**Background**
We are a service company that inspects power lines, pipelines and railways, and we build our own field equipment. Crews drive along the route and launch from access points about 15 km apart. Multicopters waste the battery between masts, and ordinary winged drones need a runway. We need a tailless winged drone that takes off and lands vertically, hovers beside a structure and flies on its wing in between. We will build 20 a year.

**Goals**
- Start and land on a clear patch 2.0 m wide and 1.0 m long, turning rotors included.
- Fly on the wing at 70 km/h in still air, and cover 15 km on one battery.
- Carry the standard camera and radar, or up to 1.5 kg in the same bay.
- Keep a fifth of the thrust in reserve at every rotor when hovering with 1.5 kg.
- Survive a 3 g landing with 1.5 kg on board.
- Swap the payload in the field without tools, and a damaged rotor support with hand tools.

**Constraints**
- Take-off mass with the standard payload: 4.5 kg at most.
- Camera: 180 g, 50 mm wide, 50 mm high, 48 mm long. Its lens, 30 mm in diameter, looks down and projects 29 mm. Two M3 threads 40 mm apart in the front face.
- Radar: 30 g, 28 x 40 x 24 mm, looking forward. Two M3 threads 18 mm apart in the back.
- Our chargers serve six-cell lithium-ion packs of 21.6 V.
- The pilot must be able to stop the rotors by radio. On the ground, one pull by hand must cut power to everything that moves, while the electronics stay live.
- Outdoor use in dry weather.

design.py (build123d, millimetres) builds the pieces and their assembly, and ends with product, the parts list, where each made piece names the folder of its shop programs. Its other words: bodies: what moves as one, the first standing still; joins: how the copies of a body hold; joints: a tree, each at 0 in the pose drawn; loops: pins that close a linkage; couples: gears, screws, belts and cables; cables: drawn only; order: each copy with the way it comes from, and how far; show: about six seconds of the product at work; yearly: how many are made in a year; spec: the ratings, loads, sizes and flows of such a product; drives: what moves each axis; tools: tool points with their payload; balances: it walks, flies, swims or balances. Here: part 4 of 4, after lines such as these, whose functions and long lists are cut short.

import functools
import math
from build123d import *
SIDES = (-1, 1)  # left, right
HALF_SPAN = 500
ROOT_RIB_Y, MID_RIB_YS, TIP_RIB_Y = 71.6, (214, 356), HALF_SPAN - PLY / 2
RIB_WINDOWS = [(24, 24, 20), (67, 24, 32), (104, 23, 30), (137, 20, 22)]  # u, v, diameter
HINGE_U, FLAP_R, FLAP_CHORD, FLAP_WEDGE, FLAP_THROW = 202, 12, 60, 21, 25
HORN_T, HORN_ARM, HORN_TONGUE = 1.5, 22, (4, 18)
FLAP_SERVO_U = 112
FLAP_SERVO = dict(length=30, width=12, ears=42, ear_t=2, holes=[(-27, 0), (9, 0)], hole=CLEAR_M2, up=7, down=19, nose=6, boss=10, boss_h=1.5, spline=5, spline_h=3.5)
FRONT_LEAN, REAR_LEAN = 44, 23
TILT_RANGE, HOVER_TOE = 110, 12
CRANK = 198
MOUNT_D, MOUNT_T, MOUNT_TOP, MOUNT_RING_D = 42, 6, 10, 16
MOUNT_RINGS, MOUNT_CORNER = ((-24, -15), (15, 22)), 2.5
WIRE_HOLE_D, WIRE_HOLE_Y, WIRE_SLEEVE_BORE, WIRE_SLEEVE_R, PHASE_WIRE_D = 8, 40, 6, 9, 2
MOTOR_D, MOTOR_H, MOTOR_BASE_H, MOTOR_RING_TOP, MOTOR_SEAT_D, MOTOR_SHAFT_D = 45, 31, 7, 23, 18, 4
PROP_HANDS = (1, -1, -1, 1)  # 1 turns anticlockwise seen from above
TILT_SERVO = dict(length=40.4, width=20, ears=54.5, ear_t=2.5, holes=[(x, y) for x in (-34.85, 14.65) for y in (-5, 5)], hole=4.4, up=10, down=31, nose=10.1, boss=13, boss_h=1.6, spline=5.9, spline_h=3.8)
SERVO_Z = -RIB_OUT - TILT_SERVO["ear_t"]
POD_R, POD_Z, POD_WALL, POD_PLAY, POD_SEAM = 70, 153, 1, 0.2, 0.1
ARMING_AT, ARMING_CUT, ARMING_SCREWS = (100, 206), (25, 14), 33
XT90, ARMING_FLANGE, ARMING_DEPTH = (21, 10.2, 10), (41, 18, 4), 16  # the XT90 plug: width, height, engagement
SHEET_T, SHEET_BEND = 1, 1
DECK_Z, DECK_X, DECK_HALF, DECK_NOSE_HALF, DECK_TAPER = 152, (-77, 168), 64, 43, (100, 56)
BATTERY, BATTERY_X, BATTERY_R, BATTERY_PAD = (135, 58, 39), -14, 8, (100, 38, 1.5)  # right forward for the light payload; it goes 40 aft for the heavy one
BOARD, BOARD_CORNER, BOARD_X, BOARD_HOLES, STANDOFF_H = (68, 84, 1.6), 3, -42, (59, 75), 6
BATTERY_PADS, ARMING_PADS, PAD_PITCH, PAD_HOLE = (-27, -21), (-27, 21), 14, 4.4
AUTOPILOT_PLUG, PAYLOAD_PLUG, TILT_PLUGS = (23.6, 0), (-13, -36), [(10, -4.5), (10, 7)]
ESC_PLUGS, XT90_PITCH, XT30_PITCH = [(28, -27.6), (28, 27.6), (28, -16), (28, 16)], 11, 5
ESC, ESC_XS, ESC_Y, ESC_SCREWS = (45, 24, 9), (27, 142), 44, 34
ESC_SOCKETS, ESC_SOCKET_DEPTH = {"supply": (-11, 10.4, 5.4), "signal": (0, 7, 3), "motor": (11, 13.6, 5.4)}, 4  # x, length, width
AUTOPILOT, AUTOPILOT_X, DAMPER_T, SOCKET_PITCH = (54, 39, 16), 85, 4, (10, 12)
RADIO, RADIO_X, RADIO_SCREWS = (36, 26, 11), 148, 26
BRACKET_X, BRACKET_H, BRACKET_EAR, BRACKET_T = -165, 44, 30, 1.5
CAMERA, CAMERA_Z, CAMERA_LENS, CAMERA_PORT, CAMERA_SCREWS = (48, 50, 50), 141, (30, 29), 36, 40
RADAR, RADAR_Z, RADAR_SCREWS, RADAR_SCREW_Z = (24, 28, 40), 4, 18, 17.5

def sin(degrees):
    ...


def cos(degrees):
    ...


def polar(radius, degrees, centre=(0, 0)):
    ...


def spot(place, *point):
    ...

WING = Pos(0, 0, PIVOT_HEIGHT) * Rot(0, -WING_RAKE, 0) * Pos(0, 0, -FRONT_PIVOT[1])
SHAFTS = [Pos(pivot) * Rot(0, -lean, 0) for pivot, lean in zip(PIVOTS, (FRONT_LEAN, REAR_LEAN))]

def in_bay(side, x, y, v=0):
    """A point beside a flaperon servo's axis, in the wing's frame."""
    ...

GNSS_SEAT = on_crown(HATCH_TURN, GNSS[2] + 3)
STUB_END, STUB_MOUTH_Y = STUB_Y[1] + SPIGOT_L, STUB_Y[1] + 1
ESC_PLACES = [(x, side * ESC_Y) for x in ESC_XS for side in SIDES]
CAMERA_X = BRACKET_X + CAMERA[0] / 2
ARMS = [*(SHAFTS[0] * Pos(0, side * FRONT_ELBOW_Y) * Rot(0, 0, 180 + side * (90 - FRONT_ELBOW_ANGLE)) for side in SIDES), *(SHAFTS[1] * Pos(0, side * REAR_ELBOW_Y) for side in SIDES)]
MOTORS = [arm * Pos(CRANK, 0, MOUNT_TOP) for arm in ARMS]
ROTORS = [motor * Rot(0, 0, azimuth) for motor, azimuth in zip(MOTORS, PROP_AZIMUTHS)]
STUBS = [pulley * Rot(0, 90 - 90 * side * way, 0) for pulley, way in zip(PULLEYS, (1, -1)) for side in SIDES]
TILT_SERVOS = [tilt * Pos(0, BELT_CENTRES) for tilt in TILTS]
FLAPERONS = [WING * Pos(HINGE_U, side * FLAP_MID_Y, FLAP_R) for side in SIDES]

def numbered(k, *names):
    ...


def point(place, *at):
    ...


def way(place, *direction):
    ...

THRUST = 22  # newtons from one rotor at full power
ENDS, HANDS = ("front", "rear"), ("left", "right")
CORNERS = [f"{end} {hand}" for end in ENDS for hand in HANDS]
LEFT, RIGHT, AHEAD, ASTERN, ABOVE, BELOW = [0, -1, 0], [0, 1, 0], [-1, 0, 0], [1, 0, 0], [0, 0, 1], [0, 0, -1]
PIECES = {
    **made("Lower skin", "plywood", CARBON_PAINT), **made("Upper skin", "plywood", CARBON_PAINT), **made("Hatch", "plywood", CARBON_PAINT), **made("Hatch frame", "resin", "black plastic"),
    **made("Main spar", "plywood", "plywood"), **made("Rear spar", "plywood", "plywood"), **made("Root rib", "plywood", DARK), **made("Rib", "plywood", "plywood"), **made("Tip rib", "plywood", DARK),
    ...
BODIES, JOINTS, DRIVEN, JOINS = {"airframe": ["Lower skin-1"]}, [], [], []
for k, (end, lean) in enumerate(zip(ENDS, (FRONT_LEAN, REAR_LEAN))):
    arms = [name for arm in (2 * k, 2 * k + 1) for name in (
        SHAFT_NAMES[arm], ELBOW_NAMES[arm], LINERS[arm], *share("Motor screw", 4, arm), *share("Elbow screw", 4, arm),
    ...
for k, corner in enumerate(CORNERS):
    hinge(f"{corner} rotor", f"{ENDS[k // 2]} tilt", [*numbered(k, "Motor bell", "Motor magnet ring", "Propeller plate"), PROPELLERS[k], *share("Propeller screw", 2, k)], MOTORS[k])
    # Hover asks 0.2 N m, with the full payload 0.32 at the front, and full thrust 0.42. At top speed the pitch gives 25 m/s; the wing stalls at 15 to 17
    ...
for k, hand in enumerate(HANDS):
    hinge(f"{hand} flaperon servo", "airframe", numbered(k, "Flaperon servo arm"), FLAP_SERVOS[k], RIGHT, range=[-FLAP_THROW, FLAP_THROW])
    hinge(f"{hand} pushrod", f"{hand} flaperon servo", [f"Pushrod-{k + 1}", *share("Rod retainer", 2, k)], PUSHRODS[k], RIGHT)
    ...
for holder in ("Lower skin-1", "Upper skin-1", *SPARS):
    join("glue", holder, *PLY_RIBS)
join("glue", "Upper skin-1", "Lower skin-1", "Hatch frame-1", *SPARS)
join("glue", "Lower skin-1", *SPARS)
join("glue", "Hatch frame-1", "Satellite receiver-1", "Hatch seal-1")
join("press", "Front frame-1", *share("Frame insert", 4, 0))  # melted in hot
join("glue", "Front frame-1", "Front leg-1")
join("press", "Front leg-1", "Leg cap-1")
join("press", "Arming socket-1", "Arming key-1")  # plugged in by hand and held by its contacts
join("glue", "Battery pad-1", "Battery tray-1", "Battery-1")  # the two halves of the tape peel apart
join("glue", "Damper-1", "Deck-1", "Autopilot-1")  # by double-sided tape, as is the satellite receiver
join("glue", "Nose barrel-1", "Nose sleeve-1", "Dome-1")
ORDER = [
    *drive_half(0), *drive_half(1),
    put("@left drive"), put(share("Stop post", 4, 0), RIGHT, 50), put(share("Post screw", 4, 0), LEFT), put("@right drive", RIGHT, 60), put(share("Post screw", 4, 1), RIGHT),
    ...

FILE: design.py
# Battery, 21.6 V, 110 A, cut off by its own protection on a short, about 20 minutes' flight: an XT90 pair (90 A) just behind the nose's seam, and two
#   10 AWG leads soldered to the power board, through its 0.25 milliohm shunt. Full thrust with every servo at work takes 86 A, hover 25 A.
# Drive rail, 21.6 V, 84 A: through the XT90 arming key in the pod's side, which is the stop: pulled, it cuts all eight drives, and only avionics and payload
#   stay live. In flight the radio's kill channel stops the four rotors by their signal leads, and leaves the servos for a glide. The rail feeds
#   - each 40 A controller by XT30 and 16 AWG, 19 A at most; from its motor socket three 16 AWG PTFE wires run through shaft, elbow and crank to the motor;
#   - each tilt servo, 3.5 A at stall, by a 5 A fuse, a four-pole plug on the board and a 20 AWG lead that carries the CAN bus too; its encoder reports the tilt;
#   - a 7.4 V, 5 A converter for the two flaperon servos, 1.3 A each at stall, by two poles of the ten-pole lead, the autopilot's sockets and three-wire leads.
# Avionics rail, 5 V, 5 A: a converter behind a 5 A fuse ahead of the key, by the ten-pole lead to the autopilot, and from its sockets to the satellite
#   receiver and the radio. There are no brakes and no fan, and no magnet turns near the compass.
#   220 uF behind that fuse damp the surge on converter and payload as the battery is plugged in.
# Payload rail, 21.6 V, 2 A fuse, with the CAN bus: a four-pole plug to the camera, and on from there to the radar. An Ethernet lead takes the video to the radio.
# The CAN bus of autopilot, tilt servos and payload is a star of short leads, terminated by 120 ohm on the power board.
# The leads of motors, flaperons and receiver have service loops, and are plugged in with the pod 100 lower; the tilt servos' plugs are reached through the
#   pod's mouth. The loops of the nose's two leads let it come 120 forward.
POWER_LEAD, ESC_LEAD, TRUNK_LEAD, TILT_LEAD, VIDEO_LEAD, SIGNAL_LEAD, SERVO_WIRE, BEND_RATIO = 5.3, 2.5, 4.5, 3.5, 3, 1.6, 1.2, 3.6
WIRE_PITCH, BUNDLE_R, LOOP_Y = 2.1, 1.2, 46
BOARD_TOP, ESC_FLOOR, SOCKET_FLOOR = DECK_Z + STANDOFF_H + BOARD[2], DECK_Z + SHEET_T + ESC[2] - ESC_SOCKET_DEPTH, DECK_Z + SHEET_T + DAMPER_T + AUTOPILOT[2] - 4
PLUG_LANE, LOW_LANE, HIGH_LANE, POWER_LANE, LOOP_LANE = 176, 183, 189, 200, 233

SUPPLY_LANE, ARCH_LANE, SIDE_LANE, PAIR_PITCH = 173, 192, (52, 168), 3  # side: y, z; the rear controllers' leads arch outward over the front ones' plugs, clear of the centre ribs' edges
BLACK, RED, GREY = "black rubber", "red rubber", "grey rubber"


def lay(d, corners, body="airframe"):
    """The points of a lead that runs straight from corner to corner, and takes each at BEND_RATIO diameters."""
    corners = [Vector(corner) for corner in corners]
    runs = [(b - a).normalized() for a, b in zip(corners, corners[1:])]
    stations = [(corners[0], runs[0])]
    for corner, before, after in zip(corners[1:], runs, runs[1:]):
        lead_in = BEND_RATIO * d * math.tan(math.radians(before.get_angle(after)) / 2)
        stations += [(corner - before * lead_in, before), (corner + after * lead_in, after)]
    stations.append((corners[-1], runs[-1]))
    return [[body, [round(value, 2) for value in at], [round(value, 4) for value in run]] for k, (at, run) in enumerate(stations) if k == 0 or (at - stations[k - 1][0]).length > 0.3]


def cable(d, finish, *corners):
    return {"d": d, "finish": finish, "through": lay(d, corners)}


def three_wires(*corners):
    """Ground, supply and signal side by side."""
    return [cable(SERVO_WIRE, finish, *(Vector(corner) + Vector(1, 1, 1) * 0.75 * SERVO_WIRE * n for corner in corners)) for n, finish in ((-1, BLACK), (0, RED), (1, "orange rubber"))]


def riser(plug, offset, z):
    """Straight up from a pad, or a pin of a plug, on the board."""
    return [(BOARD_X + plug[0], plug[1] + offset, height) for height in (BOARD_TOP, z)]


def socket(column, row, z):
    """Down from z into one of the autopilot's sockets."""
    return [(AUTOPILOT_X + column * SOCKET_PITCH[0], row * SOCKET_PITCH[1], height) for height in (z, SOCKET_FLOOR)]


def into_controller(k, name, offset, z):
    """Down from z into a socket of the k-th speed controller."""
    x, y = ESC_PLACES[k]
    return [(x + ESC_SOCKETS[name][0], y + offset, height) for height in (z, ESC_FLOOR)]


def phase_wire(k, n):
    """Out of the motor, back into the crank's end, round the elbow, out of the stub, and in a long loop down to the controller."""
    end, side, arm, shift = k // 2, SIDES[k % 2], ARMS[k], n * WIRE_PITCH
    lead_z, mouth, y = MOUNT_TOP + 4, CRANK + MOUNT_RINGS[1][1], side * (LOOP_Y + shift)
    loop = [(CRANK + MOTOR_D / 2 - 6, lead_z), (mouth + 3, lead_z), (mouth + 19, lead_z + 2.5), (mouth + 19, -2.5), (mouth + 3, 0), (CRANK + 14, 0)]
    hand = (-1, 1, 1, -1)[k]
    across, inward = polar(BUNDLE_R, -120 * n * hand - 90)  # the three lie in a triangle in the stub
    in_stub = [(-hand * shift, 0, HALF_SPAN / 2), (across, inward - BUNDLE_R, STUB_END + 15), (across, inward - BUNDLE_R, WIRE_HOLE_Y + inward), (across, WIRE_SLEEVE_R + 1, WIRE_HOLE_Y + inward)]
    turning = [*(spot(arm, x, shift, z) for x, z in loop), spot(arm, CRANK - 10, shift * cos(45), -shift * sin(45)), spot(arm, CRANK - 40, 0, -shift), spot(arm, 0, 0, -shift),
               spot(SHAFTS[end], 0, side * (HALF_SPAN + 100), -shift), *(spot(STUBS[k], *at) for at in in_stub)]
    service = ([(40, LOOP_LANE), (116, LOOP_LANE), (116, LOOP_LANE - 16), (60, LOOP_LANE - 16), (60, PLUG_LANE)], [(160, LOOP_LANE), (222, LOOP_LANE), (222, PLUG_LANE + 6)])[end]
    hanging = [*((x, y, z) for x, z in service), *into_controller(k, "motor", side * shift, service[-1][1])]
    return {"d": PHASE_WIRE_D, "finish": BLACK, "through": lay(PHASE_WIRE_D, turning, f"{ENDS[end]} tilt") + lay(PHASE_WIRE_D, hanging)}


CABLES = [phase_wire(k, n) for k in range(4) for n in (-1, 0, 1)]
for pole, finish in zip(SIDES, (BLACK, RED)):
    pad, y = pole * PAD_PITCH / 2, -16 + pole * XT90_PITCH / 2
    CABLES.append(cable(POWER_LEAD, finish, *riser(BATTERY_PADS, pad, POWER_LANE), (-108, BATTERY_PADS[1] + pad, POWER_LANE), (-108, y, 128), (BATTERY_X - BATTERY[0] / 2, y, 128)))
    x, lane = ARMING_AT[0] - pole * XT90_PITCH / 2, 31.5 + pole * 3
    CABLES.append(cable(POWER_LEAD, RED, *riser(ARMING_PADS, pad, POWER_LANE), (-42, ARMING_PADS[1] + pad, POWER_LANE), (-12, lane, ARMING_AT[1]), (x, lane, ARMING_AT[1]), (x, POD_R - ARMING_DEPTH, ARMING_AT[1])))
    for k, plug in enumerate(ESC_PLUGS):
        side, pin = SIDES[k % 2], pole * XT30_PITCH / 2
        rear = k > 1
        nest = PAIR_PITCH if rear and pole != side else 0
        lane, z, top = side * (SIDE_LANE[0] + nest), SIDE_LANE[1] + nest, ARCH_LANE + nest if rear else LOW_LANE
        beside = [(BOARD_X + plug[0], lane, top), (BOARD_X + plug[0], lane, z), (DECK_TAPER[0], lane, z)] if rear else []
        CABLES.append(cable(ESC_LEAD, finish, *riser(plug, pin, top), *beside, *into_controller(k, "supply", pin, SUPPLY_LANE + nest)))
for k, side in enumerate(SIDES):
    for end, (column, z) in enumerate(((-2, PLUG_LANE), (2, LOW_LANE))):
        up = into_controller(2 * end + k, "signal", 0, z)[::-1]
        CABLES.append(cable(SIGNAL_LEAD, GREY, *up, (up[0][0], side * 32, z), *([] if end else [(48, side * 32, LOW_LANE)]), *socket(column, side, LOW_LANE)))
    tail, (u, v, _) = FLAP_SERVO["nose"] - FLAP_SERVO["length"], RIB_WINDOWS[1]
    bay = [spot(WING * in_bay(side, x, -15, FLAP_R), 0, 0, 0) for x in (tail, u - FLAP_SERVO_U)]
    service = [spot(WING, at, side * y, v - 6) for at, y in ((u, MID_RIB_YS[0] + 20), (u, 58), (u + 68, 58), (u + 68, 40), (u + 6, 40))]
    CABLES.extend(three_wires(*bay, *service, (service[-1].X, side * 40, HIGH_LANE), *socket(0, side, HIGH_LANE)))
    base = SERVO_Z - TILT_SERVO["down"] + 3
    out = [spot(TILT_SERVOS[k], TILT_SERVO["nose"] - TILT_SERVO["length"] / 2, -TILT_SERVO["width"] / 2 - y, base) for y in (0, 26)]
    onward = ([(-12, -34, 214)], [(40, 54, out[1].Z), (-8, 30, 215)])[k]
    CABLES.append(cable(TILT_LEAD, BLACK, *out, *onward, *riser(TILT_PLUGS[k], 0, 212)[::-1]))
radio_x, trunk_z, lens_side, above = RADIO_X - RADIO[0] / 2, BOARD_TOP + 4, CAMERA[1] / 2, CAMERA_Z + CAMERA[2] / 2
CABLES += [
    cable(SIGNAL_LEAD, BLACK, *(spot(WING * GNSS_SEAT, 0, 0, z) for z in (0, -16)), *((x, 0, z) for x, z in ((62, 254), (62, 240), (118, 240), (118, 226), (68, 226), (68, 212))), *socket(1, 0, 212)),
    cable(SIGNAL_LEAD, BLACK, (radio_x, 0, DECK_Z + 6), (radio_x - 10, 0, DECK_Z + 6), (radio_x - 10, 0, LOW_LANE), *socket(2, 0, LOW_LANE)),
    cable(TRUNK_LEAD, BLACK, (BOARD_X + BOARD[0] / 2, 0, trunk_z), (AUTOPILOT_X - AUTOPILOT[0] / 2, 0, trunk_z)),
    cable(ESC_LEAD, BLACK, *riser(PAYLOAD_PLUG, 0, LOW_LANE), *((x, -42, z) for x, z in ((-95, LOW_LANE), (-158, LOW_LANE), (-158, 163), (-96, 163), (-96, 143), (CAMERA_X, 143))), (CAMERA_X, -lens_side, 143)),
    cable(VIDEO_LEAD, GREY, (CAMERA_X, lens_side, 130), *((x, 44, z) for x, z in ((CAMERA_X, 130), (-100, 130), (-100, 154), (-158, 154), (-158, 178), (-90, 178), (-82, 136), (110, 136))),
          *((x, 0, z) for x, z in ((165, 136), (186, 136), (186, DECK_Z + 7), (RADIO_X + RADIO[0] / 2, DECK_Z + 7)))),
    cable(SIGNAL_LEAD, BLACK, *((x, 0, z) for x, z in ((CAMERA_X, above), (CAMERA_X, HIGH_LANE), (BRACKET_X - 14, HIGH_LANE), (BRACKET_X - 14, POD_Z + RADAR_Z + RADAR[2] / 2)))),
]


def flight(leans, flaperons, turns, seconds):
    """Leans of the front and rear thrust lines, angles of the flaperons, and turns of the rotors since the start; a whole turn ends with the blades along the span."""
    move = {f"{end} tilt": drawn - lean for end, drawn, lean in zip(ENDS, (FRONT_LEAN, REAR_LEAN), leans)}
    move |= {f"{hand} flaperon servo": angle for hand, angle in zip(HANDS, flaperons)}
    for k, corner in enumerate(CORNERS):
        blade = way(SHAFTS[k // 2].inverse() * ROTORS[k], 1, 0, 0)
        move[f"{corner} rotor"] = round(360 * turns[k // 2] * PROP_HANDS[k] + 90 - math.degrees(math.atan2(blade[1], blade[0])))
    return {"move": move, "seconds": seconds, "steady": True}


# In hover the front thrust lines lean forward and the rear ones aft, for 2% of the lift. A diagonal pair then turns the aircraft the way its torque does,
# although each newton twists its arm back by 0.0045 rad: 0.69 m x (0.21 - 2 x 0.0045 x thrust) + 0.019 m is 0.10 N m a newton at 10 N, and 0.03 at 22 N.
HOVER = (HOVER_TOE, -HOVER_TOE)

SHOW = [flight(HOVER, (0, 0), (3, 3), 1.1), flight((45, 45), (15, 15), (6, 6), 1), flight((90, 90), (0, 0), (6, 8), 0.8), flight((90, 90), (22, -22), (6, 9.5), 0.5),
        flight((90, 90), (-22, 22), (6, 11), 0.6), flight((45, 45), (20, 20), (6, 13), 0.7), flight((-20, -20), (25, 25), (9, 16), 1.1), flight(HOVER, (0, 0), (10, 17), 0.5)]

product = {
    "name": "VTOL inspection drone",
    "yearly": 20,
    "pieces": PIECES,
    "bodies": BODIES,
    "joins": JOINS,
    "joints": JOINTS,
    "loops": [{"between": [f"{hand} pushrod", f"{hand} flaperon"], "at": point(place, 0, 0, -HORN_ARM), "axis": RIGHT} for hand, place in zip(HANDS, FLAPERONS)],
    "couples": [{"follows": f"{end} servo", "drive": f"{end} tilt", "between": numbered(k, "Servo pulley", "Shaft pulley"), "belt": f"Belt-{k + 1}"} for k, end in enumerate(ENDS)],
    "drives": DRIVEN,
    "tools": [{"on": "Payload bracket-1", "at": [CAMERA_X, 0, CAMERA_Z], "payload_kg": 1.5}],  # the bay's limit; camera and radar weigh 0.2
    "balances": True,  # it flies; with the light payload its centre of mass lies at a third of the chord, and the autopilot holds its pitch
    "cables": CABLES,
    "order": ORDER,
    "show": SHOW,
    "spec": {
        "grams": 3500, "volts": 21.6, "watts": 1800,
        "loads": [*({"on": f"Motor mount-{k + 1}", "newtons": THRUST, "way": way(motor), "at": point(motor)} for k, motor in enumerate(MOTORS)),
                  {"on": "Payload bracket-1", "newtons": 3 * 15, "way": BELOW, "at": [CAMERA_X, 0, CAMERA_Z]}],  # the full payload in a 3 g landing
    },
}
